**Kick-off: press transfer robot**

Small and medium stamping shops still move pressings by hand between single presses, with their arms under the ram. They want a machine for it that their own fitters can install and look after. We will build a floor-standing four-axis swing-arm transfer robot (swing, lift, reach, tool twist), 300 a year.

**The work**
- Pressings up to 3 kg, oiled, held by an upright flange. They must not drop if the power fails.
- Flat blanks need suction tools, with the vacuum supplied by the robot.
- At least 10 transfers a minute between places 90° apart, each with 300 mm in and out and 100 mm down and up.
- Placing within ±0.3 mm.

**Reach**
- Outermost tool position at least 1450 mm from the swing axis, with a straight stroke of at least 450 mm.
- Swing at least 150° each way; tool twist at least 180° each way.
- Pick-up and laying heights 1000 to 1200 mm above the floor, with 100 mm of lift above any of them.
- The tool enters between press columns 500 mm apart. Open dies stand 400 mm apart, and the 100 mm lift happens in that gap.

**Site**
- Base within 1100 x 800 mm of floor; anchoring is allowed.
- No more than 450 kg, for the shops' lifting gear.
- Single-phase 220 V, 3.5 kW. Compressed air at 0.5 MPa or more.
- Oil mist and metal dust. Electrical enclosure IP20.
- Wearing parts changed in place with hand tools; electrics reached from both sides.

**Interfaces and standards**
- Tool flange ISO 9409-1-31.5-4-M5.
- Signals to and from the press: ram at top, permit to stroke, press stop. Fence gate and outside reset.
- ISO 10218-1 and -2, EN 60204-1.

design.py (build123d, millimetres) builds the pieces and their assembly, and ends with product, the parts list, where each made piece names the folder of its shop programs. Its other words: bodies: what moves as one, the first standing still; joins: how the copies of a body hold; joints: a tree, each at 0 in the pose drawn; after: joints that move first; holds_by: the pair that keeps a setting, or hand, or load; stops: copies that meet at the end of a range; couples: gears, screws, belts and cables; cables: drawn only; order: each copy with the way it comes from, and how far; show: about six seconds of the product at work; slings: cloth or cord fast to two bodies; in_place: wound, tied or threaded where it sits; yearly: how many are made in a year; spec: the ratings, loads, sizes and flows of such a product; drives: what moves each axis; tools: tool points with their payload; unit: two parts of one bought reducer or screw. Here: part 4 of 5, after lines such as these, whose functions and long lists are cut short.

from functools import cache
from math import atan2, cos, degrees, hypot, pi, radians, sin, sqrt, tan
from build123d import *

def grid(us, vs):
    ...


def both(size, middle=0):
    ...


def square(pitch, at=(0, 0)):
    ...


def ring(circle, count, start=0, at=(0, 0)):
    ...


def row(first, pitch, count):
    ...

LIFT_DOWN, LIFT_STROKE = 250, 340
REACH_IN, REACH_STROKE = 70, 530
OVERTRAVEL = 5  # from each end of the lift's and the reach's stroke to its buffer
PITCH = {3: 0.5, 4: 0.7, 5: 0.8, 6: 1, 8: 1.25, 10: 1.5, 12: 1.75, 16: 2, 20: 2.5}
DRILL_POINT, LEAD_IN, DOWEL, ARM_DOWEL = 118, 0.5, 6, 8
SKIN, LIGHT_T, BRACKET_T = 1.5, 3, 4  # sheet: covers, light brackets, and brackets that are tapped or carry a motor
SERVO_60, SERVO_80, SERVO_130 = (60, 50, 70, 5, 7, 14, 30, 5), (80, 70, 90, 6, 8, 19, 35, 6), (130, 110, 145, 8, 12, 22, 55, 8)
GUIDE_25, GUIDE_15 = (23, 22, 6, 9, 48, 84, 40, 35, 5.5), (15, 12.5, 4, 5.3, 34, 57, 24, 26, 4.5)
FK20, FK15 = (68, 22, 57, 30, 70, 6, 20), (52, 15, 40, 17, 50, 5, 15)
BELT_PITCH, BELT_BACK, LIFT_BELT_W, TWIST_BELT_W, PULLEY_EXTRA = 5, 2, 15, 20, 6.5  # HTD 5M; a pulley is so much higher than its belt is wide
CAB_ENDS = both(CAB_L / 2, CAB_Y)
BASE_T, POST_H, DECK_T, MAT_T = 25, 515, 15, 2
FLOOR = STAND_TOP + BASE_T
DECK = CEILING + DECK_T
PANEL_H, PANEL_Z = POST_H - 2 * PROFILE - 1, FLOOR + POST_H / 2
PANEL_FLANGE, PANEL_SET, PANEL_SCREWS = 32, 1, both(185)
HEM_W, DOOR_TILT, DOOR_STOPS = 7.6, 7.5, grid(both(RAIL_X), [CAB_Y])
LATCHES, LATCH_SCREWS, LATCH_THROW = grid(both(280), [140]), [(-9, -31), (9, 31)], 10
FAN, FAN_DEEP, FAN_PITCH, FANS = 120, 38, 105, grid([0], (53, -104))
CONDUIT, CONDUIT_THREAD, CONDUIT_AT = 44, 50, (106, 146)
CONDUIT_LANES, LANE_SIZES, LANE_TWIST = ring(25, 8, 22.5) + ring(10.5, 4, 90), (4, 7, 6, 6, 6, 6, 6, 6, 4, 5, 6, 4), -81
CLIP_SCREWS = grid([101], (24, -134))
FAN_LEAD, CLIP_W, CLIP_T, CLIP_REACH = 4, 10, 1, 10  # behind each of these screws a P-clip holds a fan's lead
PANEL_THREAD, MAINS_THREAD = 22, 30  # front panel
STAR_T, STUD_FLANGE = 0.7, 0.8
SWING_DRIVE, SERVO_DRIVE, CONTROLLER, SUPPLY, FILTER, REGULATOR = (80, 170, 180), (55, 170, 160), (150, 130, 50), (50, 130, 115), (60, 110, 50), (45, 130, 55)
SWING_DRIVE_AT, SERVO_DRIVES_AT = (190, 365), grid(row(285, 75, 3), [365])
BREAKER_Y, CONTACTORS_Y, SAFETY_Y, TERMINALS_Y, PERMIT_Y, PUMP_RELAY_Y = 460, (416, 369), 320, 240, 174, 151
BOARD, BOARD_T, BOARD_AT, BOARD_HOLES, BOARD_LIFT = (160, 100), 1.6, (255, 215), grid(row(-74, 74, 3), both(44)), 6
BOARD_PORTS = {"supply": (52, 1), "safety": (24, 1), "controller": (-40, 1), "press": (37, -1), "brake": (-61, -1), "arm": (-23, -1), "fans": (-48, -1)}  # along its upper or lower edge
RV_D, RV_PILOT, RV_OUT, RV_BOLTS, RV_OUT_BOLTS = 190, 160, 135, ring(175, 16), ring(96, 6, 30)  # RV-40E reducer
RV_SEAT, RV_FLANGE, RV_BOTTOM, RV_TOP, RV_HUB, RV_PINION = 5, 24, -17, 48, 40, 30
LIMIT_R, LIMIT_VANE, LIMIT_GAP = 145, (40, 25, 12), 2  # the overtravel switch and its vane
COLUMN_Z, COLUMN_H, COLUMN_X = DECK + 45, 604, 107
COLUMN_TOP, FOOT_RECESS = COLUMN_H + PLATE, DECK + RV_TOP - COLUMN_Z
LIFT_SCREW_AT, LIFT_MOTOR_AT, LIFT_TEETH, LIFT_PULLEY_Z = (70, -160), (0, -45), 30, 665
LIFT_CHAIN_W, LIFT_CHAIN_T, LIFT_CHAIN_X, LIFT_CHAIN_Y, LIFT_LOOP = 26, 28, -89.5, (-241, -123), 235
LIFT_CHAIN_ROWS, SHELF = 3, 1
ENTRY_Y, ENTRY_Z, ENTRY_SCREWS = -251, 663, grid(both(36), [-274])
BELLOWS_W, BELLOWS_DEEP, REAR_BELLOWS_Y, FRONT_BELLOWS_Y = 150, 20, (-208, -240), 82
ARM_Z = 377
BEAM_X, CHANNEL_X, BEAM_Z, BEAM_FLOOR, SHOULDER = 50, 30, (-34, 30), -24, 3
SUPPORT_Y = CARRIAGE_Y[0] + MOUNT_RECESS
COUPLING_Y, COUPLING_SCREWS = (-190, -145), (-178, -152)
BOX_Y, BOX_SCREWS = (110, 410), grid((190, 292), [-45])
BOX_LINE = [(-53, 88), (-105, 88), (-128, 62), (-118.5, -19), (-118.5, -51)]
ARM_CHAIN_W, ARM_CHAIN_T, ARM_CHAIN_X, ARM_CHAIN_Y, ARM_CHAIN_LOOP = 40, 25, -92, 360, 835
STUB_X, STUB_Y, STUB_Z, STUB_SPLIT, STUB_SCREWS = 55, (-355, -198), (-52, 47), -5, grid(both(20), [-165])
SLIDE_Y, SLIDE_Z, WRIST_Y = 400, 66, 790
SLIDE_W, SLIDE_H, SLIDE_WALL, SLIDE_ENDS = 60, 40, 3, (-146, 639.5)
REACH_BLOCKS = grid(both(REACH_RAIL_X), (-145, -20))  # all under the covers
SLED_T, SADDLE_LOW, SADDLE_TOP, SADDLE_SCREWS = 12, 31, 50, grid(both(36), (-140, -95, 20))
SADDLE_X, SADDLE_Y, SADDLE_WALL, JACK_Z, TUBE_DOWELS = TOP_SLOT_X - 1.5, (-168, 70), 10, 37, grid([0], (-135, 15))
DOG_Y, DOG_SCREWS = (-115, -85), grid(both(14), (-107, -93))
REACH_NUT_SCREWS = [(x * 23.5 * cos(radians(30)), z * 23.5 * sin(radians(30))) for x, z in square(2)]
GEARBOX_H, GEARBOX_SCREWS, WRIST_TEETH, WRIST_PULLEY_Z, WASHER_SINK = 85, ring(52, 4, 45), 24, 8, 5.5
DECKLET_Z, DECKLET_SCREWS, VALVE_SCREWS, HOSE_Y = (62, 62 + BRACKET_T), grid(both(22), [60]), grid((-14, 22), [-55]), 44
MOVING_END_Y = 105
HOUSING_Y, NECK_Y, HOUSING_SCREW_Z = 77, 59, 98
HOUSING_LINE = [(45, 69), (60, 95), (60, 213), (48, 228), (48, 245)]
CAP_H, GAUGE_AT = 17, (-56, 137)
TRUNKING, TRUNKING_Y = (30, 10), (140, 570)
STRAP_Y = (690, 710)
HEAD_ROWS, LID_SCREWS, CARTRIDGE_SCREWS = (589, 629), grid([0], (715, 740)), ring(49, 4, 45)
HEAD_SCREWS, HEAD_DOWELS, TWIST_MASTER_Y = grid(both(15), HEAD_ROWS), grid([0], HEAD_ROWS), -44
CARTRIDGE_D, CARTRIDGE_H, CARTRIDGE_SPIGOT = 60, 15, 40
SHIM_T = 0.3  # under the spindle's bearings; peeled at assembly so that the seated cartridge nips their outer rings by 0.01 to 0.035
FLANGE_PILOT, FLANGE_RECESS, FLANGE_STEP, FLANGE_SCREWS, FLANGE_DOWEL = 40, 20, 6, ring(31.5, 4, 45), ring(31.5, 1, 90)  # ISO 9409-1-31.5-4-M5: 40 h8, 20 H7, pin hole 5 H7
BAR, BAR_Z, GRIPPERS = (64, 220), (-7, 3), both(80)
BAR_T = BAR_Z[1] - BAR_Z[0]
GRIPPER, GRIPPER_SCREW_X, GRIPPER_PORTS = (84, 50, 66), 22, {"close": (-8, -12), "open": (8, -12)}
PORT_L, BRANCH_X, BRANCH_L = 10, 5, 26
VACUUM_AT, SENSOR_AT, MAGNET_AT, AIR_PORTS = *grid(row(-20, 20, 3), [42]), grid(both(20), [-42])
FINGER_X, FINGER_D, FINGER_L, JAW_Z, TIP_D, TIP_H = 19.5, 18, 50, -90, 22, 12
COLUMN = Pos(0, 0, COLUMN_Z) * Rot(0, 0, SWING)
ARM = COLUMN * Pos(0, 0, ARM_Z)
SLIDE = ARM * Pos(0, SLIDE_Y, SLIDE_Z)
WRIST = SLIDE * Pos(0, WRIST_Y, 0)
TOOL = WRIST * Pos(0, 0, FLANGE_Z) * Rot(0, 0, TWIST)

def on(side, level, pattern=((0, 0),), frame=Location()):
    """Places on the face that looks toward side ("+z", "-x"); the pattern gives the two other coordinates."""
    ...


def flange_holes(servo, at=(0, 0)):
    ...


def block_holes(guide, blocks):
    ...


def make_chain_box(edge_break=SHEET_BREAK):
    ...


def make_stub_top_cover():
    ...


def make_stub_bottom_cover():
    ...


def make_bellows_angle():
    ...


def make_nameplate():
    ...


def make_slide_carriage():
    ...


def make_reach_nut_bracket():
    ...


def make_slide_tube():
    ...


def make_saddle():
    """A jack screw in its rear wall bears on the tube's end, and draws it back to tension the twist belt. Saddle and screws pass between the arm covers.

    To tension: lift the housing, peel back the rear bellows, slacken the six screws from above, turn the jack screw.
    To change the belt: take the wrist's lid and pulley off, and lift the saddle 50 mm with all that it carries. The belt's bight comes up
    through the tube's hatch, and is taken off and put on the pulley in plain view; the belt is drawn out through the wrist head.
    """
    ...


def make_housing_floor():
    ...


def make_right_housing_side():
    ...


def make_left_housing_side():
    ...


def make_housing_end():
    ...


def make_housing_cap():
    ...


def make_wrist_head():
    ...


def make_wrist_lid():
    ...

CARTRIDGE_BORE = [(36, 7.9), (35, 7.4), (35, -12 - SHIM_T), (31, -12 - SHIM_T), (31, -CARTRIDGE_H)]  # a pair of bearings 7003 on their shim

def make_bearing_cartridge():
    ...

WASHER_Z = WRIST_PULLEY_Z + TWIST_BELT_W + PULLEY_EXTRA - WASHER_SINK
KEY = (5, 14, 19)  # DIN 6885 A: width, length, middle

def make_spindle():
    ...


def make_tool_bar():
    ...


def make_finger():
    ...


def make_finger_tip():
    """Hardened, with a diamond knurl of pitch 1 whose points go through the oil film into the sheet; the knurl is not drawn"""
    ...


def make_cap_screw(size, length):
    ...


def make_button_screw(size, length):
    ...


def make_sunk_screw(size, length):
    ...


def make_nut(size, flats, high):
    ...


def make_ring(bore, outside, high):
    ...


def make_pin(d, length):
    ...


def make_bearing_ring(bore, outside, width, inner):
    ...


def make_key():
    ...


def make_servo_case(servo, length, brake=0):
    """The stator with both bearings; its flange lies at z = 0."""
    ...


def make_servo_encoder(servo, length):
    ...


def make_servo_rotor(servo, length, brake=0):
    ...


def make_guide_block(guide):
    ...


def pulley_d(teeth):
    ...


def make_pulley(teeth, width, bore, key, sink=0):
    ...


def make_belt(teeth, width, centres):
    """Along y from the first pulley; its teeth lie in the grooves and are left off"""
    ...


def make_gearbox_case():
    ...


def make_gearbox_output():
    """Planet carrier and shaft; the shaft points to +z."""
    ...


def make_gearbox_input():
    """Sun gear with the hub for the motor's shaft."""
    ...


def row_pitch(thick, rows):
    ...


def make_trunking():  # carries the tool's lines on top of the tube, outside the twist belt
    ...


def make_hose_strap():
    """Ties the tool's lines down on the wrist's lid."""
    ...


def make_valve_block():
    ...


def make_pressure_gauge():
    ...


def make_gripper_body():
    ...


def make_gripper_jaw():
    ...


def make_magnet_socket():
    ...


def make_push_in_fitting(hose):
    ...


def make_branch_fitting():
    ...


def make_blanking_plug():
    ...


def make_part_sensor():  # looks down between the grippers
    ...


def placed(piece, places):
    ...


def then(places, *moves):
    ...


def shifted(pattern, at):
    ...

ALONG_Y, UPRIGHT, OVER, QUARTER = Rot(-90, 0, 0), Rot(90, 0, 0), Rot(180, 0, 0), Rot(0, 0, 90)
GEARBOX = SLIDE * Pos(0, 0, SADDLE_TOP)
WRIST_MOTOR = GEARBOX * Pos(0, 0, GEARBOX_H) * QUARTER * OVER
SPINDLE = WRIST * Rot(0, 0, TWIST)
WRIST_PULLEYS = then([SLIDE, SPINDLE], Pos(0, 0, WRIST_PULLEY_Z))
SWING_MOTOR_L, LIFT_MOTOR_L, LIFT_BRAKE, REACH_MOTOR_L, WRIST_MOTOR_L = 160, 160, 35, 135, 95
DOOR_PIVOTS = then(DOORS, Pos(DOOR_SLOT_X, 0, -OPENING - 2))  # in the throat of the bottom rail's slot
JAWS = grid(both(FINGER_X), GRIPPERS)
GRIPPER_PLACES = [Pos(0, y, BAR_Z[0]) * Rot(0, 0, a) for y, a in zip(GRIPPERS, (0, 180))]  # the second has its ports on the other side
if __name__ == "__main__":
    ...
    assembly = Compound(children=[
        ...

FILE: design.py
        ARM * make_chain_box(),  # Chain box-1
        *placed(make_button_screw(4, 6), on("-x", BOX_LINE[-1][0], BOX_SCREWS, ARM)),  # Box screw
        ARM * make_stub_top_cover(),  # Stub top cover-1
        ARM * make_stub_bottom_cover(),  # Stub bottom cover-1
        *placed(make_button_screw(4, 8), on("+z", STUB_Z[1], STUB_SCREWS, ARM) + on("-z", STUB_Z[0], STUB_SCREWS, ARM)),  # Stub screw
        ARM * make_bellows_angle(),  # Bellows angle-1
        *placed(make_button_screw(4, 6), on("-y", REAR_BELLOWS_Y[1] - BELLOWS_DEEP / 2 - SKIN, [(0, STUB_Z[1] + 10)], ARM)),  # Bellows screw
        *placed(make_nameplate(), on("-y", STUB_Y[0], [(0, 4)], ARM)),  # Nameplate
        # Slide
        *placed(make_guide_block(GUIDE_15), on("+z", BEAM_Z[1] - SLIDE_Z, REACH_BLOCKS, SLIDE)),  # Reach block
        SLIDE * make_slide_carriage(),  # Slide carriage-1
        *placed(make_cap_screw(4, 12), on("+z", -5, block_holes(GUIDE_15, REACH_BLOCKS), SLIDE)),  # Reach block screw
        SLIDE * make_reach_nut_bracket(),  # Reach nut bracket-1
        *placed(make_cap_screw(6, 25), on("-y", DOG_Y[0] - 10, shifted(REACH_NUT_SCREWS, (0, -SLIDE_Z)), SLIDE)),  # Reach nut screw
        *placed(make_cap_screw(5, 16), on("+z", -5.5, DOG_SCREWS, SLIDE)),  # Nut bracket screw
        SLIDE * make_slide_tube(),  # Slide tube-1
        *placed(make_pin(DOWEL, 12), on("+z", SLIDE_WALL - 12, TUBE_DOWELS, SLIDE)),  # Tube dowel
        SLIDE * make_trunking(),  # Trunking-1
        SLIDE * make_saddle(),  # Saddle-1
        *placed(make_ring(5.3, 10, 1), on("+z", SADDLE_TOP, SADDLE_SCREWS, SLIDE)),  # Saddle washer
        *placed(make_cap_screw(5, 60), on("+z", SADDLE_TOP + 1, SADDLE_SCREWS, SLIDE)),  # Saddle screw
        *placed(make_cap_screw(5, 25), on("-y", SLIDE_ENDS[0] - 25, [(0, JACK_Z)], SLIDE)),  # Jack screw
        GEARBOX * make_gearbox_case(),  # Gearbox case-1
        GEARBOX * OVER * make_gearbox_output(),  # Gearbox output-1
        GEARBOX * QUARTER * make_gearbox_input(),  # Gearbox input-1
        *placed(make_cap_screw(5, 12), on("-z", SLIDE_H + 5.5, GEARBOX_SCREWS, SLIDE)),  # Gearbox screw
        WRIST_MOTOR * make_servo_case(SERVO_60, WRIST_MOTOR_L),  # Twist motor-1
        WRIST_MOTOR * make_servo_encoder(SERVO_60, WRIST_MOTOR_L),  # Twist encoder-1
        WRIST_MOTOR * make_servo_rotor(SERVO_60, WRIST_MOTOR_L),  # Twist rotor-1
        *placed(make_cap_screw(5, 16), on("-z", -SERVO_60[4], flange_holes(SERVO_60), WRIST_MOTOR)),  # Twist motor screw
        *placed(make_pulley(WRIST_TEETH, TWIST_BELT_W, 14, 5, WASHER_SINK), WRIST_PULLEYS),  # Twist pulley
        WRIST_PULLEYS[0] * make_belt(WRIST_TEETH, TWIST_BELT_W, WRIST_Y),  # Twist belt-1
        SLIDE * make_housing_floor(),  # Housing floor-1
        *placed(make_button_screw(4, 12), on("+z", DECKLET_Z[1], DECKLET_SCREWS, SLIDE)),  # Floor screw
        SLIDE * Pos(0, 0, DECKLET_Z[1]) * make_valve_block(),  # Valve block-1
        *placed(make_cap_screw(4, 30), on("+z", DECKLET_Z[1] + 16, VALVE_SCREWS, SLIDE)),  # Valve screw
        SLIDE * make_right_housing_side(),  # Right housing side-1
        SLIDE * make_left_housing_side(),  # Left housing side-1
        *placed(make_housing_end(), [SLIDE * Rot(0, 0, a) for a in (0, 180)]),  # Housing end
        SLIDE * Pos(0, 0, HOUSING_LINE[-1][1]) * make_housing_cap(),  # Housing cap-1
        *placed(make_cap_screw(4, 6), on("+y", HOUSING_Y, [(0, HOUSING_SCREW_Z)], SLIDE) + on("-y", -HOUSING_Y, [(0, HOUSING_SCREW_Z)], SLIDE)),  # Housing screw
        *placed(make_pressure_gauge(), on("-x", -HOUSING_LINE[1][0], [GAUGE_AT], SLIDE)),  # Pressure gauge
        SLIDE * make_wrist_head(),  # Wrist head-1
        *placed(make_button_screw(5, 10), on("-z", 0, HEAD_SCREWS, SLIDE)),  # Head screw
        *placed(make_pin(DOWEL, 10), on("+z", 0, HEAD_DOWELS, SLIDE)),  # Head dowel
        SLIDE * make_wrist_lid(),  # Wrist lid-1
        SLIDE * make_hose_strap(),  # Hose strap-1
        *placed(make_sunk_screw(4, 12), on("+z", SLIDE_H, LID_SCREWS, SLIDE)),  # Lid screw
        WRIST * make_bearing_cartridge(),  # Bearing cartridge-1
        *placed(make_sunk_screw(4, 25), on("-z", -CARTRIDGE_H, CARTRIDGE_SCREWS, WRIST)),  # Cartridge screw
        WRIST * Pos(0, 0, CARTRIDGE_BORE[2][1]) * make_ring(25, 34.9, SHIM_T),  # Spindle shim-1
        *placed(make_bearing_ring(17, 35, 10, inner=False), [WRIST * Pos(0, 0, z) for z in (-12, -2)]),  # Spindle bearing outer
        *placed(make_bearing_ring(17, 35, 10, inner=True), [WRIST * Pos(0, 0, z) for z in (-12, -2)]),  # Spindle bearing inner
        # Tool
        SPINDLE * make_spindle(),  # Spindle-1
        SPINDLE * Pos(0, 0, KEY[2]) * make_key(),  # Spindle key-1
        SPINDLE * Pos(0, 0, WASHER_Z) * make_ring(4.3, 20, 3),  # Spindle washer-1
        *placed(make_button_screw(4, 12), on("+z", WASHER_Z + 3, frame=SPINDLE)),  # Spindle screw
        TOOL * Pos(*FLANGE_DOWEL[0], BAR_Z[0]) * make_pin(5, 12),  # Tool dowel-1
        TOOL * make_tool_bar(),  # Tool bar-1
        *placed(make_cap_screw(5, 16), on("-z", BAR_Z[0], FLANGE_SCREWS, TOOL)),  # Tool bar screw
        *placed(make_gripper_body(), then([TOOL], *GRIPPER_PLACES)),  # Gripper
        *placed(make_cap_screw(5, 20), on("+z", BAR_Z[1], grid(both(GRIPPER_SCREW_X), GRIPPERS), TOOL)),  # Gripper screw
        *placed(make_gripper_jaw(), [TOOL * Pos(x, y, 0) * Rot(0, 0, 180 * (x < 0)) for x, y in JAWS]),  # Gripper jaw
        *placed(make_finger(), on("+z", JAW_Z, JAWS, TOOL)),  # Finger
        *placed(make_finger_tip(), on("+z", JAW_Z - FINGER_L, JAWS, TOOL)),  # Finger tip
        *placed(make_sunk_screw(6, 25), on("-z", JAW_Z - FINGER_L - TIP_H, JAWS, TOOL)),  # Finger tip screw
        *placed(make_push_in_fitting(4), on("+z", BAR_Z[1], AIR_PORTS, TOOL)),  # Air fitting
        *placed(make_branch_fitting(), on("-z", BAR_Z[0], AIR_PORTS, TOOL)),  # Branch fitting
        *placed(make_push_in_fitting(6), on("+z", BAR_Z[1], [VACUUM_AT], TOOL)),  # Vacuum fitting
        *placed(make_blanking_plug(), on("-z", BAR_Z[0], [VACUUM_AT], TOOL)),  # Vacuum plug
        *placed(make_magnet_socket(), on("+z", BAR_Z[1], [MAGNET_AT], TOOL)),  # Magnet socket
        *placed(make_part_sensor(), on("+z", 0, [SENSOR_AT], TOOL)),  # Part sensor
        *placed(make_nut(12, 17, 4), on("+z", BAR_Z[1], [SENSOR_AT], TOOL) + on("-z", BAR_Z[0], [SENSOR_AT], TOOL)),  # Sensor nut
    ])


# ======== Product

STEEL, SHEET, ALLOY, PROFILE_ALLOY = "mild steel S235", "steel DC01", "aluminium 6061-T6", "aluminium 6063-T6"
YELLOW, BLACK, WHITE = "#f2b01e paint", "#161616 paint", "#ecebe6 paint"
ANODISED, BLACK_STEEL, ZINC = "anodised aluminium", "blackened steel", "zinc steel"
BLACK_PLASTIC, DARK_PLASTIC, RUBBER, CLOTH = "black plastic", "dark grey plastic", "black rubber", "black fabric"


def made(folder, material, finish):
    return {"folder": folder, "material": material, "finish": finish}


def bought(name, grams, finish, **more):
    return {"bought": name, "grams": grams, "finish": finish, **more}


def spot(frame, x=0, y=0, z=0):
    return list((frame * Pos(x, y, z)).position)


def way(frame, x, y, z):
    return list((Vector(spot(frame, x, y, z)) - frame.position).normalized())


def female(places, size, depth, pitch=None):
    return [{"male": False, "d": size, "pitch": pitch or PITCH[size], "from": spot(at), "to": spot(at, z=-depth)} for at in places]


def male(size, start, end, pitch=None):
    return [{"male": True, "d": size, "pitch": pitch or PITCH[size], "from": [0, 0, start], "to": [0, 0, end]}]


def copies(name, first, last, step=1):
    return [f"{name}-{k}" for k in range(first, last + 1, step)]


def put(side, travel, *names):
    return {"put": list(names), "from": side, "travel": travel}


def lead(frame, moves, *names):
    """Put in by several straight moves, which are given from the place outward."""
    return {"put": list(names), "path": [list(Vector(spot(frame, *move)) - frame.position) for move in moves]}


def group(name, first, *steps):
    return {"group": name, "steps": [{"put": first}, *steps]}


def earthed(side, k):
    """A panel's earth stud, with its washer, lug and nut."""
    return [put(side, 20, name) for name in (f"Earth stud-{k}", f"Earth washer-{k + 1}", f"Earth lug-{k + 1}", f"Earth nut-{k}")]


def hung(k):
    """A door goes in hem first, leaning out, and is pushed shut; its bolts ride over the top rail on their bevels."""
    pivot, lean = DOOR_PIVOTS[k], DOOR_TILT - 1
    return {**lead(pivot * Rot(0, -lean, 0), [(0, 0, 20), (-80, 0, 0)], f"@{DOOR_NAMES[k]}"), "turn": {"at": spot(pivot), "axis": way(pivot, 0, -1, 0), "angle": lean}}


def joined(how, ones, others):
    """Each of the ones to its own of the others, or all of them to a single one."""
    return [[a, others[k * len(others) // len(ones)], how] for k, a in enumerate(ones)]


DOOR_NAMES = ("left door", "right door")
UP, DOWN, EAST, WEST, NORTH, SOUTH = [0, 0, 1], [0, 0, -1], [1, 0, 0], [-1, 0, 0], [0, 1, 0], [0, -1, 0]
RIGHT, LEFT, AHEAD, BEHIND = way(COLUMN, 1, 0, 0), way(COLUMN, -1, 0, 0), way(COLUMN, 0, 1, 0), way(COLUMN, 0, -1, 0)


# ======== Cables and hoses

FRAMES = {"base": Location(), "left door": Location(), "right door": Location(), "column": COLUMN, "arm": ARM, "slide": SLIDE, "tool": TOOL}
POWER, SIGNAL, HOSE, EARTH = "black rubber", "dark grey rubber", "black plastic", "green rubber"


def route(body, *points, bend=None):
    """The corners of a way, in the frame of the body that carries it."""
    return [(body, Vector(spot(FRAMES[body], *p)), bend) for p in points]


def abreast(corners, offset):
    """The lane that runs beside a way; the offset lies across its first leg."""
    legs = [(b[1] - a[1]).normalized() for a, b in zip(corners, corners[1:])]
    lane = []
    for (body, at, bend), before, after in zip(corners, [legs[0], *legs], [*legs, legs[-1]]):
        mitre = (before + after).normalized()
        lane.append((body, at + offset - before * (offset.dot(mitre) / before.dot(mitre)), bend))
        offset = offset - mitre * (2 * offset.dot(mitre))
    return lane


def cable(d, finish, *ways):
    """Joins the ways, and rounds each corner to four diameters or as its way says, as far as the legs allow."""
    corners = [corner for part in ways for corner in part]
    legs = [b[1] - a[1] for a, b in zip(corners, corners[1:])]
    wish = [0, *((c[2] or 4 * d) * tan(radians(a.get_angle(b) / 2)) for c, a, b in zip(corners[1:], legs, legs[1:])), 0]
    share = [min(1, leg.length / (a + b or 1)) for leg, a, b in zip(legs, wish, wish[1:])]
    back = [0, *(w * min(a, b) for w, a, b in zip(wish[1:], share, share[1:])), 0]
    through = []
    for k, leg in enumerate(legs):
        heading = leg.normalized()
        through.append([corners[k][0], list(corners[k][1] + heading * back[k]), list(heading)])
        if leg.length - back[k] - back[k + 1] > 0.5:
            through.append([corners[k + 1][0], list(corners[k + 1][1] - heading * back[k + 1]), list(heading)])
    if (Vector(through[-1][1]) - corners[-1][1]).length > 0.01:
        through.append([corners[-1][0], list(corners[-1][1]), through[-1][2]])
    return {"d": d, "finish": finish, "through": through}


def wire(d, finish, *points):
    return cable(d, finish, route("base", *points))


# The conduit hangs in a loop from the fan panel to the hood; twelve lanes lie in it. It is 1570 mm long between the fittings; the ends of the swing take 1500, in bends of three diameters.
OUTLET = (CONDUIT_AT[0], PANEL_Z + CONDUIT_AT[1])
LOOP = route("base", (OUTLET[0], -325, OUTLET[1]), (155, -465, 565), (-220, -665, 860), bend=135) + route("column", (-110, -465, 300), (-45, -415, 495), (0, -370, ENTRY_Z), bend=135)
CONDUIT_WAY = route("base", (OUTLET[0], CAB_ENDS[0] - 10, OUTLET[1])) + LOOP + route("column", (0, ENTRY_Y - 14, ENTRY_Z))


def conduit(lane, beyond=42):
    x, z = CONDUIT_LANES[lane]
    inside = route("base", (OUTLET[0], -130, OUTLET[1])) + CONDUIT_WAY[1:] + route("column", (0, ENTRY_Y + beyond, ENTRY_Z))
    return abreast(inside, Vector(x, 0, z))


def from_drive(drive, plug, x):
    """From the motor plug (+1) or the encoder plug (-1) of one of the three drives, along the door to the rear."""
    y, z = SERVO_DRIVES_AT[drive][0] + 14 * plug, FLOOR + SERVO_DRIVES_AT[drive][1] - 60
    return route("base", (-SERVO_DRIVE[2] - 12, y, z), (x, y, z), (x, -40 + (x + 200) * 0.8, z))


# Seven lines go down the lift's chain, on three shelves 7.7 high and 23 wide: a 6 mm cable needs 6.6 and a hose 7.2, and the fullest shelf 18.7.
# The motor leads lie in the outer row, the encoder and valve cables in the middle one (7.5 diameters' radius or more), the hoses in the inner one.
# Five go on through the carriage, and lie side by side in the arm's chain, where they need 33 of its 37.
ROW, LANE = row_pitch(LIFT_CHAIN_T, LIFT_CHAIN_ROWS), 7.2
LIFT_LANES = {"reach motor": (-5, -ROW), "twist motor": (5, -ROW), "reach encoder": (-LANE, 0), "valves": (0, 0), "twist encoder": (LANE, 0), "vacuum": (-LANE, ROW), "air": (0, ROW)}
ARM_LANES = dict(zip(("twist encoder", "twist motor", "valves", "air", "vacuum"), row(-2 * LANE, LANE, 5)))
CHAIN_REAR, CHAIN_FRONT = LIFT_CHAIN_Y[0] + LIFT_CHAIN_T / 2, LIFT_CHAIN_Y[1] - LIFT_CHAIN_T / 2
LIFT_WAY = route("column", (LIFT_CHAIN_X, CHAIN_REAR, ENTRY_Z)) + route("column", (LIFT_CHAIN_X, CHAIN_REAR, LIFT_LOOP + LIFT_CHAIN_T / 2), bend=60) + route("arm", (LIFT_CHAIN_X, CHAIN_FRONT, LIFT_LOOP + LIFT_CHAIN_T / 2 - ARM_Z), bend=60)
CHAIN_LOW, CHAIN_HIGH, CHAIN_TURN, NOTCH_Y = BEAM_Z[0] + ARM_CHAIN_T / 2, DECKLET_Z[1] + ARM_CHAIN_T / 2, ARM_CHAIN_LOOP - ARM_CHAIN_T / 2, 53
CARRIAGE_WAY = route("arm", (LIFT_CHAIN_X, CHAIN_FRONT, 80), (0, CHAIN_FRONT, 80), (0, -85, 80))
ARM_WAY = (route("arm", (0, 30, 58), (0, 126, 58), (ARM_CHAIN_X, 126, 58), (ARM_CHAIN_X, 126, CHAIN_LOW)) + route("arm", (ARM_CHAIN_X, CHAIN_TURN, CHAIN_LOW), bend=62.5)
           + route("slide", (ARM_CHAIN_X, CHAIN_TURN - SLIDE_Y, CHAIN_HIGH - 30), (ARM_CHAIN_X, MOVING_END_Y + 109, CHAIN_HIGH), bend=62.5) + route("slide", (ARM_CHAIN_X, NOTCH_Y, CHAIN_HIGH), (0, NOTCH_Y, CHAIN_HIGH)))
TOOL_LANES = dict(zip(("close", "open", "vacuum", "magnet", "sensor"), ((-10, 122), (-5.5, 114), (0, 106), (5.5, 98), (10, 90))))  # across the tube, and the height at the valves


def lift_chain(lane, onward):
    return abreast(LIFT_WAY + onward, Vector(spot(COLUMN, *LIFT_LANES[lane])) - COLUMN.position)


def chains(lane):
    """Through both chains, as far as the turn into the wrist housing."""
    return lift_chain(lane, CARRIAGE_WAY) + abreast(ARM_WAY, Vector(0, 0, ARM_LANES[lane]))[:-1]


def to_reach_motor(lane, z, y):
    return lift_chain(lane, route("arm", (LIFT_CHAIN_X, CHAIN_FRONT, z + 80))) + route("arm", (-46.7, -132 - z, z + 80), (-46.7, -132 - z, z), (-46.7, y, z), (-46.7, y, 8))


def to_twist_motor(lane, x, low, high):
    y = NOTCH_Y - ARM_LANES[lane]
    return chains(lane) + route("slide", (x, y, low), (x, y, high), (x, 40, high))


def to_valves(lane, z):
    return chains(lane) + route("slide", (-47, NOTCH_Y - ARM_LANES[lane], z), (-47, -55, z), (-9, -55, z))


def to_tool(lane, d):
    """From the valves down under the housing's floor, along the top of the tube, under the strap, and off the lid to the left."""
    (x, z), roof, top = TOOL_LANES[lane], SADDLE_TOP + 4, SLIDE_H + 1 + d / 2
    turn = STRAP_Y[1] + 28 + x
    return (route("slide", (17, -55, z), (47, -55, z), (47, HOSE_Y, z), (x, HOSE_Y, z), (x, HOSE_Y, roof), (x, SADDLE_Y[1] + 10, roof), (x, TRUNKING_Y[0] - 10, top))
            + route("slide", (x, turn, top), (-58 - x, turn, top), bend=26 + x))


def onto_bar(port, *points):
    """Over the tool bar, and down into one of its ports."""
    return route("tool", *((*p, 37) for p in (*points, port)), (*port, BAR_Z[1] + 14))


def gripper_hose(gripper, port, deep, out):
    """From the branch of one air line to the same-named port of a gripper: it turns with the tool, and stays 30 above the tips."""
    x, y, z = spot(GRIPPER_PLACES[gripper], -GRIPPER[0] / 2 - PORT_L, *GRIPPER_PORTS[port])
    side, (u, v) = x / abs(x), AIR_LINES[port]
    branch = (u + side * BRANCH_X, v)
    return cable(4, HOSE, route("tool", (*branch, BAR_Z[0] - BRANCH_L), (*branch, -deep), (side * (out - 20), y, -deep), (side * (out + 10), y, z), (x, y, z), bend=45))


def mains_to_drive(k, y, deep):
    start = TERMINALS_Y - 30 + 15 * k
    return wire(7, POWER, (20, start, 830), (20, start, 900), (-50, start, 900), (-deep - 38, y + 14, 866), (-deep - 38, y + 14, 808), (-deep - 12, y + 14, 808))


def torque_off(k, y, deep):
    start = SAFETY_Y - 15 + 10 * k
    return wire(4, SIGNAL, (20, start, 855), (20, start, 910), (-45, start, 910), (-deep - 30, y - 14, 872), (-deep - 30, y - 14, 804), (-deep - 12, y - 14, 804))


def to_controller(k, x, y, z):
    """From the underside of a relay, round the backplate's rear edge."""
    return wire(4, SIGNAL, (x, y, z), (x, y, 712 - 6 * k), (x, 118, 712 - 6 * k), (-90 - 6 * k, 118, 660), (-90 - 6 * k, 175 + 7 * k, 591), (-60, 175 + 7 * k, 591))


def drive_link(near, far, deep):
    return wire(4, SIGNAL, (-deep - 12, near - 14, 790), (-deep - 46, near - 14, 790), (-deep - 46, far - 14, 772), (-SERVO_DRIVE[2] - 12, far - 14, 772))


def board_lead(port, aside=0):
    u, edge = BOARD_PORTS[port]
    y, z = BOARD_AT[0] + u + aside, FLOOR + BOARD_AT[1]
    return route("base", (16, y, z + edge * 47), (16, y, z + edge * 78))


def fan_lead(k):
    """From the board along the right side, and through its clip to the fan."""
    x, y, z = 150 + 8 * k, CAB_ENDS[0] + PANEL_SET + SKIN + CLIP_T + FAN_LEAD / 2, PANEL_Z + CLIP_SCREWS[k][1] + CLIP_REACH
    return cable(FAN_LEAD, SIGNAL, board_lead("fans", 4 * k - 2), route("base", (x, 140, 540), (x, y, z), (FAN / 2, y, z)))


AIR_LINES = dict(zip(GRIPPER_PORTS, AIR_PORTS))
PENDANT_COIL = [(x, y, DECK + (26 if k % 6 > 3 else 60) + k) for k, (x, y) in enumerate(ring(290, 6, 0, (-30, 355)) * 4)]
DIN_UNITS = ["Breaker-1", "Contactor-1", "Contactor-2", "Safety relay-1", "Terminal strip-1", "Permit relay-1", "Pump relay-1"]
LIFT_ENDS = [-LIFT_DOWN - OVERTRAVEL, LIFT_STROKE - LIFT_DOWN + OVERTRAVEL]
REACH_ENDS = [-REACH_IN - OVERTRAVEL, REACH_STROKE - REACH_IN + OVERTRAVEL]
GRIPPER_NAME = "wedge-hook parallel gripper, double-acting air cylinder with closing springs, bore 40, stroke 18, 240 N a jaw at 0.5 MPa, at least 60 N by the springs alone, for fingers to 120 long"
SOCKET_THREADS = male(PANEL_THREAD, 0, -14, 1.5) + male(24, 14, 3, 1.5)

product = {
    "name": "Four-axis swing-arm press transfer robot",
    "yearly": 300,
    "pieces": {
        "Folding bellows under the stub": bought("way bellows 150 x 20, 45 to 400 long, self-adhesive hook-and-loop end strips", 90, CLOTH, material="fabric"),
        "Folding bellows over the stub": bought("way bellows 150 x 20, 50 to 440 long, with end bar", 90, CLOTH, material="fabric", threads=female(on("-y", -BELLOWS_DEEP / 2, [(0, 10)]), 4, 5)),
        "Folding bellows under the arm": bought("way bellows 150 x 20, 45 to 420 long, self-adhesive hook-and-loop end strips", 90, CLOTH, material="fabric"),
        "Folding bellows over the arm": bought("way bellows 150 x 20, 45 to 410 long, self-adhesive hook-and-loop end strips", 80, CLOTH, material="fabric"),
        "Folding bellows behind the housing": bought("way bellows 100 x 26, 50 to 700 long, self-adhesive hook-and-loop end strips", 90, CLOTH, material="fabric"),
        "Folding bellows before the housing": bought("way bellows 100 x 26, 40 to 600 long, self-adhesive hook-and-loop end strips", 90, CLOTH, material="fabric"),
        "Energy chain of the lift": bought("drag chain 25 x 23, R45, with two shelves and end brackets", 220, BLACK_PLASTIC, material="PA6", flexible=True),
        "Energy chain of the reach": bought("drag chain 22 x 37, R63, with end brackets", 220, BLACK_PLASTIC, material="PA6", flexible=True),
        "Stand corner post": made("stand_corner_post", STEEL, WHITE),
        "Stand bottom rail": made("stand_bottom_rail", STEEL, WHITE),
        "Stand top rail": made("stand_top_rail", STEEL, WHITE),
        "Stand cross rail": made("stand_cross_rail", STEEL, WHITE),
        "Stand middle post": made("stand_middle_post", STEEL, WHITE),
        "Stand seat plate": made("stand_seat_plate", STEEL, WHITE),
        "Stand foot plate": made("stand_foot_plate", STEEL, WHITE),
        "Levelling foot": bought("bolt-down levelling foot 90, M20 x 155, with two holes for M10 floor anchors", 950, BLACK_STEEL, material="steel", threads=male(20, 215, 58)),
        "Foot nut": {"bought": "ISO4032 M20"},
        "Base plate": made("base_plate", STEEL, WHITE),
        "Stand bolt": {"bought": "ISO4762 M10x35"},
        "Corner post": made("corner_post", PROFILE_ALLOY, ANODISED),
        "Long rail": made("long_rail", PROFILE_ALLOY, ANODISED),
        "Short rail": made("short_rail", PROFILE_ALLOY, ANODISED),
        "Post strip": made("post_strip", "PVC", BLACK_PLASTIC),
        "Long strip": made("long_strip", "PVC", BLACK_PLASTIC),
        "Short strip": made("short_strip", "PVC", BLACK_PLASTIC),
        "Slot nut": bought("T-slot nut 8, M6", 12, ZINC, material="steel", threads=female(on("+z", -1), 6, 8.5)),
        "Base rail screw": {"bought": "ISO10642 M6x35"},
        "Base post screw": {"bought": "ISO10642 M8x45"},
        "Deck": made("deck", STEEL, WHITE),
        "Deck rail screw": {"bought": "ISO10642 M6x25"},
        "Deck post screw": {"bought": "ISO10642 M8x35"},
        "Deck mat": made("deck_mat", "rubber NBR", "#26221e rubber"),
        "Fan panel": made("fan_panel", SHEET, YELLOW),
        "Gland plate": made("gland_plate", SHEET, YELLOW),
        "Gland backing": made("gland_backing", SHEET, ZINC),
        "Gland stud": bought("weld stud ISO 13918 PT M6 x 10", 2.5, "steel", material="mild steel S235", threads=male(6, 10, STUD_FLANGE)),
        "Gland washer": {"bought": "ISO7089 M6"},
        "Gland nut": {"bought": "ISO4032 M6"},
        "Front panel": made("front_panel", SHEET, YELLOW),
        "Panel screw": {"bought": "ISO4762 M6x12"},
        "Door": made("door", SHEET, YELLOW),
        "Latch bezel": bought("flush door latch 35 x 95 with key lock, bezel", 35, BLACK_PLASTIC, threads=female(on("-z", -12, LATCH_SCREWS), 4, 11)),
        "Latch case": bought("flush slam latch 35 x 95 with key lock and sprung bolt", 32, BLACK_PLASTIC),
        "Latch bolt": bought("flush slam latch 35 x 95 with key lock and sprung bolt", 12, BLACK_PLASTIC),
        "Latch screw": {"bought": "ISO4762 M4x12"},
        "Door stop": bought("rubber buffer 20 x 10, M6", 6, RUBBER, material="rubber", threads=male(6, 0, -10)),
        "Fan": bought("axial fan 120 x 38, 24 V 6 W", 250, BLACK_PLASTIC),
        "Fan guard": bought("filter guard 120 with oil-mist mat and snap-off grille", 60, BLACK_PLASTIC),
        "Fan screw": {"bought": "ISO4762 M4x50", "finish": BLACK_STEEL},
        "Conduit fitting": bought("conduit fitting M50 for 44 mm conduit", 55, BLACK_PLASTIC, threads=male(50, 0, -14, 1.5)),
        "Cable grip": bought("multi-hole strain relief insert 37 for a conduit fitting", 22, RUBBER, material="rubber"),
        "Conduit nut": bought("gland nut M50 x 1.5", 12, BLACK_PLASTIC, threads=female(on("+z", 8), 50, 8, 1.5)),
        "Backplate": made("backplate", STEEL, ZINC),
        "Backplate grommet": bought("oval rubber grommet 100 x 24", 5, RUBBER, material="rubber"),
        "Backplate screw": {"bought": "ISO4762 M6x16"},
        "Earth washer": bought("toothed lock washer DIN 6798 A 6.4", 0.4, ZINC, material="steel"),
        "Earth lug": bought("ring terminal M6 for 4 mm2 earth wire", 2, "tin", material="copper"),

        "Earth screw": {"bought": "ISO4762 M6x12"},
        "Earth stud": bought("weld stud ISO 13918 PT M6 x 10", 2.5, "steel", material="mild steel S235", threads=male(6, 10, STUD_FLANGE)),
        "Earth nut": {"bought": "ISO4032 M6"},
        "Swing drive": bought("AC servo drive 220 V 1.5 kW, 8 A, 24 A peak, with two-channel STO and dynamic brake", 2000, DARK_PLASTIC),
        "Servo drive": bought("AC servo drive 220 V 750 W, 5 A, 15 A peak, with two-channel STO and dynamic brake", 1200, DARK_PLASTIC),
        "Controller": bought("four-axis motion controller 24 V 15 W, CAN", 700, DARK_PLASTIC),
        "Power supply": bought("power supply 220 V to 24 V 6.5 A, fused", 650, "aluminium"),
        "Mains filter": bought("mains filter 250 V 20 A", 450, "aluminium"),
        "Air regulator": bought("air filter regulator G1/4, 0.5 MPa", 300, "light grey plastic"),
        "Unit screw": {"bought": "ISO7380 M4x8"},
        "DIN rail": bought("DIN rail 35 x 7.5, 340 long", 125, ZINC, material="steel"),
        "DIN rail screw": {"bought": "ISO7380 M4x6"},
        "Breaker": bought("circuit breaker 2-pole C16, 230 V", 220, "white plastic"),
        "Contactor": bought("contactor 25 A with mirror contact, coil 24 V", 380, DARK_PLASTIC),
        "Safety relay": bought("programmable safety relay 24 V: two-channel stop, gate, enabling and mode inputs, monitored reset, feedback loop, instant and 0.4 s delayed contacts", 330, "yellow plastic"),
        "Permit relay": bought("two-channel relay module 24 V, force-guided contacts with read-back, 10 million operations", 150, "yellow plastic"),
        "Pump relay": bought("relay 250 V 16 A in a DIN rail socket, coil 24 V", 70, "grey plastic"),
        "Terminal strip": bought("terminal strip, 16 ways 32 A with earth terminals", 180, "grey plastic"),
        "Board standoff": {"bought": "STANDOFF M3x10"},
        "Interface board": made("interface_board", "FR4", "green"),
        "Board screw": {"bought": "ISO4762 M3x8"},
        "Brake resistor": bought("braking resistor 50 ohm 100 W", 260, "aluminium", material="aluminium"),
        "Resistor screw": {"bought": "ISO7380 M4x10"},
        "Lead clip": bought("nylon P-clip for a 4 mm lead, M4", 0.5, BLACK_PLASTIC),
        "Lead clip screw": {"bought": "ISO7380 M4x10"},
        "Fan panel nut": {"bought": "ISO4032 M4"},
        "Vacuum pump": bought("oil-free piston vacuum pump 220 V 250 W, with thermal cut-out and inlet filter, on rubber mounts", 6000, "aluminium", material="aluminium"),
        "Pump screw": {"bought": "ISO4762 M6x30"},
        "Mains inlet": bought("circular mains inlet M30 with three pins, 250 V 25 A", 70, BLACK_PLASTIC, threads=male(MAINS_THREAD, 0, -14, 1.5) + male(34, 14, 3, 1.5)),
        "Mains inlet nut": bought("panel nut M30 x 1.5", 16, "nickel", material="brass", threads=female(on("+z", 5), MAINS_THREAD, 5, 1.5)),
        "Mains connector": bought("angled mains connector with three shrouded sleeves, M34 ring and cord grip, 250 V 25 A", 75, BLACK_PLASTIC, threads=female(on("-z", 4), 34, 10, 1.5)),
        "Socket": bought("circular socket M22, 12 poles, 24 V, coded for the pendant", 35, "nickel", threads=SOCKET_THREADS),
        "Cord plug": bought("circular angle plug with M24 ring and cord grip, 12 poles, 24 V, coded for the pendant", 45, "nickel", threads=female(on("-z", 4), 24, 10, 1.5)),
        "Press socket": bought("circular socket M22, 8 poles, 24 V, coded for the press", 35, "nickel", threads=SOCKET_THREADS),
        "CAN socket": bought("circular socket M22, 5 poles, 24 V, coded for CAN", 35, "nickel", threads=SOCKET_THREADS),
        "Guard socket": bought("circular socket M22, 10 poles, 24 V, coded for the guard", 35, "nickel", threads=SOCKET_THREADS),
        "Socket cap": bought("screw cap M24 for a circular socket", 12, "nickel", threads=female(on("-z", 4), 24, 10, 1.5)),
        "Main switch": bought("isolator switch 2-pole 250 V 25 A", 110, "red plastic", threads=male(PANEL_THREAD, 0, -14, 1.5)),
        "Stop button": bought("emergency stop button, two break contacts 24 V", 50, "red plastic", threads=male(PANEL_THREAD, 0, -14, 1.5)),
        "Mode switch": bought("key switch 24 V, teach or automatic, three changeover contacts, key free in both positions", 65, "nickel", threads=male(PANEL_THREAD, 0, -14, 1.5)),
        "Air inlet": bought("bulkhead push-in fitting M22", 60, "nickel", material="brass", threads=male(PANEL_THREAD, 0, -14, 1.5)),
        "Panel nut": bought("panel nut M22 x 1.5", 9, "nickel", material="brass", threads=female(on("+z", 5), PANEL_THREAD, 5, 1.5)),
        "Pendant": bought("teach pendant, 8 inch, with stop button and three-position enabling switch, 24 V", 1100, "#3c3f42 plastic"),
        "Mains plug": bought("mains plug 250 V 16 A, with earth", 60, "white plastic"),
        "Swing base": made("swing_base", ALLOY, BLACK),
        "Swing base screw": {"bought": "ISO4762 M8x25"},
        "Swing seal": bought("shaft seal 40 x 55 x 7 NBR", 10, RUBBER, material="rubber NBR"),
        "Grease nipple": bought("grease nipple DIN 71412 A M6", 3, ZINC, material="steel", threads=male(6, 0, -5.5)),
        "Seal washer": bought("copper sealing washer DIN 7603 A 6 x 10", 0.4, "copper", material="copper"),
        "Drain screw": {"bought": "ISO4762 M6x8"},
        "Swing motor": bought("AC servo motor 130 flange, 220 V 1.5 kW, 4.8 N m, 3000 rpm, absolute encoder", 4900, BLACK, material="steel"),
        "Swing encoder": bought("AC servo motor 130 flange, 220 V 1.5 kW, 4.8 N m, 3000 rpm, absolute encoder", 300, DARK_PLASTIC),
        "Swing rotor": bought("AC servo motor 130 flange, 220 V 1.5 kW, 4.8 N m, 3000 rpm, absolute encoder", 1800, "steel", material="steel", threads=female(on("+z", SERVO_130[6]), 6, 14)),
        "Swing motor screw": {"bought": "ISO4762 M8x25"},
        "Reducer case": bought("cycloidal reducer RV-40E-81", 3300, BLACK_STEEL, material="steel"),
        "Reducer output": bought("cycloidal reducer RV-40E-81", 5800, "steel", material="steel", threads=female(on("+z", RV_TOP, RV_OUT_BOLTS), 10, 22)),
        "Reducer pinion": bought("cycloidal reducer RV-40E-81", 420, "steel", material="steel"),
        "Pinion screw": {"bought": "ISO4762 M6x30"},
        "Reducer O-ring": {"bought": "ORING 154.6x3"},
        "Reducer case screw": {"bought": "ISO4762 M8x40"},
        "Buffer": bought("urethane buffer 30 x 20, 90 Shore A, M6", 22, RUBBER, material="rubber", threads=male(6, 0, -10)),
        "Column foot": made("column_foot", STEEL, BLACK_STEEL),
        "Column foot screw": {"bought": "ISO4762 M10x35"},
        "Foot dowel": {"bought": "ISO2338 6x20"},
        "Swing stop pin": made("swing_stop_pin", "steel C45", BLACK_STEEL),
        "Stop pin nut": {"bought": "ISO4032 M16"},
        "Stop sleeve": bought("urethane spring bush 40 x 24.5 x 36, 90 Shore A", 34, RUBBER, material="rubber"),
        "Stop dog": made("stop_dog", STEEL, BLACK_STEEL),
        "Stop dog washer": {"bought": "ISO7089 M10"},
        "Stop dog screw": {"bought": "ISO4762 M10x30"},
        "Swing limit switch": bought("inductive safety switch M12, 24 V, range 4 mm, two channels with series inputs, off within 5 ms of seeing steel", 30, "nickel", threads=male(12, COLUMN_Z - DECK - LIMIT_VANE[2] - LIMIT_GAP, -DECK_T - 8, 1)),
        "Limit switch nut": bought("sensor nut M12 x 1", 4.5, "nickel", material="brass", threads=female(on("+z", 4), 12, 4, 1)),
        "Limit vane": made("limit_vane", STEEL, BLACK_STEEL),
        "Limit vane screw": {"bought": "ISO4762 M6x30"},
        "Grease relief valve": bought("grease relief valve M6, self-sealing, opens at 0.02 MPa", 6, ZINC, material="steel", threads=male(6, 0, -8)),
        "Foot O-ring": {"bought": "ORING 50x2"},
        "Right upright": made("right_upright", STEEL, BLACK_STEEL),
        "Left upright": made("left_upright", STEEL, BLACK_STEEL),
        "Upright dowel": {"bought": "ISO2338 6x20"},
        "Upright screw": {"bought": "ISO4762 M12x30"},
        "Column top": made("column_top", ALLOY, ANODISED),
        "Top buffer": bought("urethane buffer 30 x 20, 90 Shore A, M6", 22, RUBBER, material="rubber", threads=male(6, 0, -10)),
        "Lift rail": bought("linear guide rail HGR25, 570 long", 1830, "steel", material="steel"),
        "Lift rail screw": {"bought": "ISO4762 M6x25"},
        "Lift screw": bought("ball screw 25 x 10, 681 long, with flange nut", 2350, "steel", material="steel", threads=male(20, LIFT_PULLEY_Z, COLUMN_TOP + FK20[1] - 2, 1)),
        "Lift nut": bought("ball screw 25 x 10, 681 long, with flange nut", 560, "steel", material="steel"),
        "Lift support": bought("screw support FK20 with paired angular-contact ball bearings", 900, BLACK_STEEL, material="steel"),
        "Lift support rings": bought("screw support FK20 with paired angular-contact ball bearings", 200, "steel", material="steel"),
        "Lift support screw": {"bought": "ISO4762 M6x30"},
        "Lift lock nut": bought("bearing lock nut M20 x 1, with locking pad", 33, BLACK_STEEL, material="steel", threads=female(on("+z", 10), 20, 10, 1)),
        "Lift bearing inner": {"bought": "BEARING 6003"},
        "Lift bearing outer": {"bought": "BEARING 6003"},
        "Lift screw pulley": bought("timing pulley HTD 5M, 30 teeth, bore 15", 70, "aluminium", material="aluminium", threads=female(on("+y", pulley_d(LIFT_TEETH) / 2, [(0, 12.5)]), 4, pulley_d(LIFT_TEETH) / 2 - 6)),
        "Lift motor pulley": bought("timing pulley HTD 5M, 30 teeth, bore 19", 68, "aluminium", material="aluminium", threads=female(on("+y", pulley_d(LIFT_TEETH) / 2, [(0, 12.5)]), 4, pulley_d(LIFT_TEETH) / 2 - 6)),
        "Lift pulley washer": bought("shaft end washer 6.6 x 28 x 3", 14, ZINC, material="steel"),
        "Lift pulley screw": {"bought": "ISO4762 M6x16"},
        "Pulley set screw": {"bought": "ISO4026 M4x8"},
        "Lift belt": bought("timing belt HTD 420-5M-15, steel cord", 26, RUBBER, material="rubber"),
        "Lift motor stand": made("lift_motor_stand", STEEL, ZINC),
        "Motor stand screw": {"bought": "ISO4762 M6x20"},
        "Lift motor": bought("AC servo motor 80 flange, 220 V 750 W, 2.4 N m, 3000 rpm, 24 V spring brake 3.2 N m, absolute encoder", 1900, BLACK, material="steel"),
        "Lift brake": bought("AC servo motor 80 flange, 220 V 750 W, 2.4 N m, 3000 rpm, 24 V spring brake 3.2 N m, absolute encoder", 700, "steel", material="steel"),
        "Lift encoder": bought("AC servo motor 80 flange, 220 V 750 W, 2.4 N m, 3000 rpm, 24 V spring brake 3.2 N m, absolute encoder", 100, DARK_PLASTIC),
        "Lift rotor": bought("AC servo motor 80 flange, 220 V 750 W, 2.4 N m, 3000 rpm, 24 V spring brake 3.2 N m, absolute encoder", 750, "steel", material="steel", threads=female(on("+z", SERVO_80[6]), 6, 14)),
        "Lift motor screw": {"bought": "ISO4762 M6x20"},
        "Lift motor nut": {"bought": "ISO7040 M6"},
        "Conduit bracket": made("conduit_bracket", STEEL, ZINC),
        "Lamp nut": bought("weld nut M12 x 1", 16, ZINC, material="mild steel S235", threads=female(on("+z", 12), 12, 12, 1)),
        "Conduit bracket screw": {"bought": "ISO4762 M6x16"},
        "Front cover": made("front_cover", SHEET, YELLOW),
        "Side cover": made("side_cover", SHEET, YELLOW),
        "Seam screw": {"bought": "ISO7380 M4x10"},
        "Rear surround": made("rear_surround", SHEET, BLACK),
        "Rear cheek": made("rear_cheek", SHEET, BLACK),
        "Cover stud": {"bought": "STUD M4x8"},
        "Cover nut": {"bought": "ISO4032 M4"},
        "Front hood": made("front_hood", SHEET, BLACK),
        "Front hood cheek": made("front_hood_cheek", SHEET, BLACK),
        "Rear hood": made("rear_hood", SHEET, YELLOW),
        "Lamp apron": made("lamp_apron", "rubber NBR", RUBBER),
        "Rear hood cheek": made("rear_hood_cheek", SHEET, YELLOW),
        "Hood screw": {"bought": "ISO7380 M4x8"},
        "Lamp stem": bought("three-colour LED signal lamp 50, 24 V 2 W, on a stem", 55, "aluminium", material="aluminium", threads=male(12, 0, -15, 1)),
        "Lamp base": bought("three-colour LED signal lamp 50, 24 V 2 W, on a stem", 80, BLACK_PLASTIC),
        "Lamp lens": bought("three-colour LED signal lamp 50, 24 V 2 W, on a stem", 32, "#e6e6ea plastic"),
        "Lift carriage": made("lift_carriage", ALLOY, ANODISED),
        "Lift block": bought("linear guide block HGH25CA, with wipers", 510, "steel", material="steel", threads=female(on("+z", GUIDE_25[6], square(GUIDE_25[7])), 6, 8)),
        "Lift block screw": {"bought": "ISO4762 M6x20"},
        "Lift nut bracket": made("lift_nut_bracket", ALLOY, ANODISED),
        "Lift nut screw": {"bought": "ISO4762 M6x25"},
        "Carriage screw": {"bought": "ISO4762 M6x25"},
        "Lift chain screw": {"bought": "ISO7380 M4x10"},
        "Arm cheek": made("arm_cheek", ALLOY, ANODISED),
        "Cheek screw": {"bought": "ISO4762 M8x30"},
        "Arm dowel": {"bought": "ISO2338 8x20"},
        "Beam": made("beam", PROFILE_ALLOY, ANODISED),
        "Beam screw": {"bought": "ISO4762 M8x75"},
        "Reach rail": bought("linear guide rail EGR15, 755 long", 940, "steel", material="steel"),
        "Reach rail screw": {"bought": "ISO4762 M4x16"},
        "Reach screw": bought("ball screw 20 x 20, 991 long, with flange nut", 2250, "steel", material="steel", threads=male(15, SUPPORT_Y - FK15[1] - 12, SUPPORT_Y - FK15[1] + 2, 1)),
        "Reach nut": bought("ball screw 20 x 20, 991 long, with flange nut", 360, "steel", material="steel"),
        "Reach support": bought("screw support FK15 with paired angular-contact ball bearings", 310, BLACK_STEEL, material="steel"),
        "Reach support rings": bought("screw support FK15 with paired angular-contact ball bearings", 95, "steel", material="steel"),
        "Reach support screw": {"bought": "ISO4762 M5x20"},
        "Reach lock nut": bought("bearing lock nut M15 x 1, with locking pad", 26, BLACK_STEEL, material="steel", threads=female(on("+z", 10), 15, 10, 1)),
        "Coupling": bought("double-disc coupling 40 x 45, bores 19 and 12, keyed, for 0.15 mm offset", 135, "aluminium", material="aluminium", threads=female(on("+y", 20, grid([0], COUPLING_SCREWS)), 5, 14)),
        "Coupling set screw": {"bought": "ISO4026 M5x8"},
        "Reach motor mount": made("reach_motor_mount", ALLOY, ANODISED),
        "Reach motor": bought("AC servo motor 80 flange, 220 V 750 W, 2.4 N m, 3000 rpm, absolute encoder", 1900, BLACK, material="steel"),
        "Reach encoder": bought("AC servo motor 80 flange, 220 V 750 W, 2.4 N m, 3000 rpm, absolute encoder", 100, DARK_PLASTIC),
        "Reach rotor": bought("AC servo motor 80 flange, 220 V 750 W, 2.4 N m, 3000 rpm, absolute encoder", 750, "steel", material="steel"),
        "Reach motor screw": {"bought": "ISO4762 M6x20"},
        "Screw block": made("screw_block", ALLOY, ANODISED),
        "Screw block screw": {"bought": "ISO4762 M5x16"},
        "Reach buffer": bought("urethane buffer 25 x 30, 90 Shore A, M6", 22, RUBBER, material="rubber", threads=male(6, 0, -10)),
        "Reach bearing inner": {"bought": "BEARING 6002"},
        "Reach bearing outer": {"bought": "BEARING 6002"},
        "Reach circlip": bought("circlip DIN 471 15 x 1", 0.7, BLACK_STEEL, material="spring steel", flexible=True),
        "Arm bridge": made("arm_bridge", SHEET, BLACK),
        "Bridge screw": {"bought": "ISO7380 M4x8"},
        "Arm nose": made("arm_nose", STEEL, BLACK),
        "Nose screw": {"bought": "ISO7380 M5x12"},
        "Right arm cover": made("right_arm_cover", SHEET, YELLOW),
        "Left arm cover": made("left_arm_cover", SHEET, YELLOW),
        "Arm cover screw": {"bought": "ISO7380 M4x8"},
        "Chain tray": made("chain_tray", STEEL, BLACK),
        "Tray screw": {"bought": "ISO4762 M5x12"},
        "Arm chain screw": {"bought": "ISO7380 M4x6"},
        "Chain box": made("chain_box", SHEET, YELLOW),
        "Box screw": {"bought": "ISO7380 M4x6"},
        "Stub top cover": made("stub_top_cover", SHEET, YELLOW),
        "Stub bottom cover": made("stub_bottom_cover", SHEET, BLACK),
        "Stub screw": {"bought": "ISO7380 M4x8"},
        "Bellows angle": made("bellows_angle", SHEET, YELLOW),
        "Bellows screw": {"bought": "ISO7380 M4x6"},
        "Nameplate": made("nameplate", "aluminium 5052-H32", ANODISED),
        "Reach block": bought("linear guide block EGH15CA, with wipers", 150, "steel", material="steel", threads=female(on("+z", GUIDE_15[6], square(GUIDE_15[7])), 4, 6)),
        "Slide carriage": made("slide_carriage", ALLOY, ANODISED),
        "Reach block screw": {"bought": "ISO4762 M4x12"},
        "Reach nut bracket": made("reach_nut_bracket", ALLOY, ANODISED),
        "Reach nut screw": {"bought": "ISO4762 M6x25"},
        "Nut bracket screw": {"bought": "ISO4762 M5x16"},
        "Slide tube": made("slide_tube", PROFILE_ALLOY, YELLOW),
        "Tube dowel": {"bought": "ISO2338 6x12"},
        "Trunking": bought("self-adhesive cable trunking 30 x 10 with a snap-on lid, 430 long", 45, BLACK_PLASTIC, material="PVC"),
        "Saddle": made("saddle", ALLOY, ANODISED),
        "Saddle washer": {"bought": "ISO7089 M5"},
        "Saddle screw": {"bought": "ISO4762 M5x60"},
        "Jack screw": {"bought": "ISO4762 M5x25"},
        "Gearbox case": bought("planetary gearbox 60, 16:1, with output bearings for 1500 N radial", 720, BLACK_STEEL, material="steel", threads=female(on("-z", 0, GEARBOX_SCREWS), 5, 8) + female(on("+z", GEARBOX_H, flange_holes(SERVO_60)), 5, 12)),
        "Gearbox output": bought("planetary gearbox 60, 16:1, with output bearings for 1500 N radial", 300, "steel", material="steel"),
        "Gearbox input": bought("planetary gearbox 60, 16:1, with output bearings for 1500 N radial", 90, "steel", material="steel"),
        "Gearbox screw": {"bought": "ISO4762 M5x12"},
        "Twist motor": bought("AC servo motor 60 flange, 220 V 200 W, 0.64 N m, 3000 rpm, absolute encoder", 690, BLACK, material="steel"),
        "Twist encoder": bought("AC servo motor 60 flange, 220 V 200 W, 0.64 N m, 3000 rpm, absolute encoder", 60, DARK_PLASTIC),
        "Twist rotor": bought("AC servo motor 60 flange, 220 V 200 W, 0.64 N m, 3000 rpm, absolute encoder", 250, "steel", material="steel"),
        "Twist motor screw": {"bought": "ISO4762 M5x16"},
        "Twist pulley": bought("timing pulley HTD 5M, 24 teeth, 20 wide, bore 14", 52, "aluminium", material="aluminium", threads=female(on("+y", pulley_d(WRIST_TEETH) / 2, [(0, 12.5)]), 4, pulley_d(WRIST_TEETH) / 2 - 6)),
        "Twist belt": bought("timing belt HTD 1700-5M-20, steel cord", 135, RUBBER, material="rubber"),
        "Housing floor": made("housing_floor", STEEL, "grey paint"),
        "Floor screw": {"bought": "ISO7380 M4x12"},
        "Valve block": bought("valve block 24 V 4 x 1 W: bistable 5/2 for the grippers, bistable 3/2 for vacuum", 150, "light grey plastic"),
        "Valve screw": {"bought": "ISO4762 M4x30"},
        "Right housing side": made("right_housing_side", SHEET, YELLOW),
        "Left housing side": made("left_housing_side", SHEET, YELLOW),
        "Housing end": made("housing_end", SHEET, YELLOW),
        "Housing cap": made("housing_cap", "ABS", BLACK_PLASTIC),
        "Housing screw": {"bought": "ISO4762 M4x6", "finish": BLACK_STEEL},
        "Pressure gauge": bought("digital pressure switch 24 V, with panel clips", 45, BLACK_PLASTIC),
        "Wrist head": made("wrist_head", ALLOY, YELLOW),
        "Head screw": {"bought": "ISO7380 M5x10"},
        "Head dowel": {"bought": "ISO2338 6x10"},
        "Wrist lid": made("wrist_lid", "aluminium 5052-H32", YELLOW),
        "Hose strap": bought("hook-and-loop cable strap 20 x 250", 3, CLOTH, material="fabric"),
        "Lid screw": {"bought": "ISO10642 M4x12"},
        "Bearing cartridge": made("bearing_cartridge", ALLOY, "grey anodised aluminium"),
        "Cartridge screw": {"bought": "ISO10642 M4x25"},
        "Spindle shim": bought("laminated shim ring 25 x 35 x 1, peeled to size in layers of 0.025", 1.1, "steel", material="steel"),
        "Spindle bearing outer": bought("angular-contact ball bearing 7003 2RZ, 17 x 35 x 10, of a preloaded back-to-back pair", 27, "steel", material="steel"),
        "Spindle bearing inner": bought("angular-contact ball bearing 7003 2RZ, 17 x 35 x 10, of a preloaded back-to-back pair", 13, "steel", material="steel"),
        "Spindle": made("spindle", "steel C45", BLACK_STEEL),
        "Spindle key": bought("parallel key DIN 6885 A 5 x 5 x 14", 2.5, "steel", material="steel"),
        "Spindle washer": bought("shaft end washer 4.3 x 20 x 3", 7, ZINC, material="steel"),
        "Spindle screw": {"bought": "ISO7380 M4x12"},
        "Tool dowel": {"bought": "ISO2338 5x12"},
        "Tool bar": made("tool_bar", ALLOY, ANODISED),
        "Tool bar screw": {"bought": "ISO4762 M5x16"},
        "Gripper": bought(GRIPPER_NAME, 600, ANODISED, material="aluminium", threads=female(on("+z", 0, grid(both(GRIPPER_SCREW_X), [0])), 5, 12)),
        "Gripper screw": {"bought": "ISO4762 M5x20"},
        "Gripper jaw": bought(GRIPPER_NAME, 105, "steel", material="steel", threads=female(on("-z", JAW_Z), 8, 13)),
        "Finger": made("finger", ALLOY, ANODISED),
        "Finger tip": made("finger_tip", "steel C45", BLACK_STEEL),
        "Finger tip screw": {"bought": "ISO10642 M6x25"},
        "Air fitting": bought("push-in fitting M5 for 4 mm hose", 4, "nickel", material="brass", threads=male(5, 0, -4)),
        "Branch fitting": bought("push-in branch Y, M5, swivelling, for two 4 mm hoses", 8, "nickel", material="brass", threads=male(5, 0, -4)),
        "Vacuum fitting": bought("push-in fitting M5 for 6 mm hose", 6, "nickel", material="brass", threads=male(5, 0, -4)),
        "Vacuum plug": bought("blanking plug M5, self-sealing", 2.5, "nickel", material="brass", threads=male(5, 0, -4)),
        "Part sensor": bought("diffuse photoelectric sensor M12, 24 V, 150 mm with background suppression", 25, "nickel", threads=male(12, 11, -32, 1)),
        "Sensor nut": bought("sensor nut M12 x 1", 4.5, "nickel", material="brass", threads=female(on("+z", 4), 12, 4, 1)),
        "Magnet socket": bought("two-pole socket M8, 24 V 2 A, for a magnet tool", 7, "nickel", material="brass", threads=male(8, 0, -BAR_T)),
    },
    "bodies": {
        "base": ["Base plate-1"],
        "left door": ["Door-1", "Earth stud-3", "Earth washer-4", "Earth lug-4", "Earth nut-3", "Latch bezel-1", "Latch bezel-2", "Latch case-1", "Latch case-2", *copies("Latch screw", 1, 4)],
        "right door": ["Door-2", "Earth stud-4", "Earth washer-5", "Earth lug-5", "Earth nut-4", "Latch bezel-3", "Latch bezel-4", "Latch case-3", "Latch case-4", *copies("Latch screw", 5, 8)],
        **{f"latch {k}": [f"Latch bolt-{k}"] for k in range(1, 5)},
        "column": ["Folding bellows under the stub-1", "Folding bellows under the arm-1", "Energy chain of the lift-1", "Conduit fitting-2", "Cable grip-2", "Conduit nut-2", "Earth washer-6",
            "Earth lug-6", "Earth screw-2", "Reducer output-1", "Buffer-1", "Buffer-2", "Column foot-1", *copies("Column foot screw", 1, 6), "Foot dowel-1", "Foot O-ring-1",
            "Stop dog-1", "Stop dog washer-1", "Stop dog washer-2", "Stop dog screw-1", "Stop dog screw-2", "Limit vane-1", "Limit vane screw-1", "Limit vane screw-2", "Grease relief valve-1",
            "Right upright-1", "Left upright-1", *copies("Upright dowel", 1, 8), *copies("Upright screw", 1, 8), "Column top-1", "Top buffer-1", "Top buffer-2", "Lift rail-1", "Lift rail-2",
            *copies("Lift rail screw", 1, 20), "Lift support-1", *copies("Lift support screw", 1, 4), "Lift bearing outer-1", "Lift belt-1", "Lift motor stand-1", *copies("Motor stand screw", 1, 4),
            "Lift motor-1", "Lift brake-1", "Lift encoder-1", *copies("Lift motor screw", 1, 4), *copies("Lift motor nut", 1, 4), "Conduit bracket-1", "Lamp nut-1",
            "Conduit bracket screw-1", "Conduit bracket screw-2", "Front cover-1", "Front cover-2", "Side cover-1", "Side cover-2", *copies("Seam screw", 1, 10), "Rear surround-1",
            "Rear cheek-1", "Rear cheek-2", *copies("Cover stud", 1, 6), *copies("Cover nut", 1, 6), "Front hood-1", "Front hood cheek-1", "Front hood cheek-2", "Rear hood-1", "Lamp apron-1",
            "Rear hood cheek-1", "Rear hood cheek-2", *copies("Hood screw", 1, 8), "Lamp stem-1", "Lamp base-1", "Lamp lens-1", "Lift chain screw-1", "Lift chain screw-2"],
        "arm": ["Folding bellows over the stub-1", "Folding bellows over the arm-1", "Energy chain of the reach-1", "Reach buffer-1", "Reach buffer-2", "Lift nut-1", "Lift carriage-1", *copies("Arm dowel", 1, 6),
            *copies("Lift block", 1, 4), *copies("Lift block screw", 1, 16), "Lift nut bracket-1", *copies("Lift nut screw", 1, 4), *copies("Carriage screw", 1, 8), "Lift chain screw-3",
            "Lift chain screw-4", "Arm cheek-1", "Arm cheek-2", *copies("Cheek screw", 1, 4), "Beam-1", *copies("Beam screw", 1, 6), "Reach rail-1", "Reach rail-2", *copies("Reach rail screw", 1, 26),
            "Reach support-1", *copies("Reach support screw", 1, 4), "Reach motor mount-1", "Reach motor-1", "Reach encoder-1", *copies("Reach motor screw", 1, 4), "Screw block-1", "Screw block-2",
            *copies("Screw block screw", 1, 8), "Reach bearing outer-1", "Arm bridge-1", "Bridge screw-1", "Bridge screw-2", "Arm nose-1", "Nose screw-1", "Nose screw-2", "Right arm cover-1",
            "Left arm cover-1", *copies("Arm cover screw", 1, 12), "Chain tray-1", *copies("Tray screw", 1, 4), "Arm chain screw-1", "Arm chain screw-2", "Chain box-1", "Box screw-1", "Box screw-2",
            "Stub top cover-1", "Stub bottom cover-1", *copies("Stub screw", 1, 4), "Bellows angle-1", "Bellows screw-1", "Nameplate-1"],
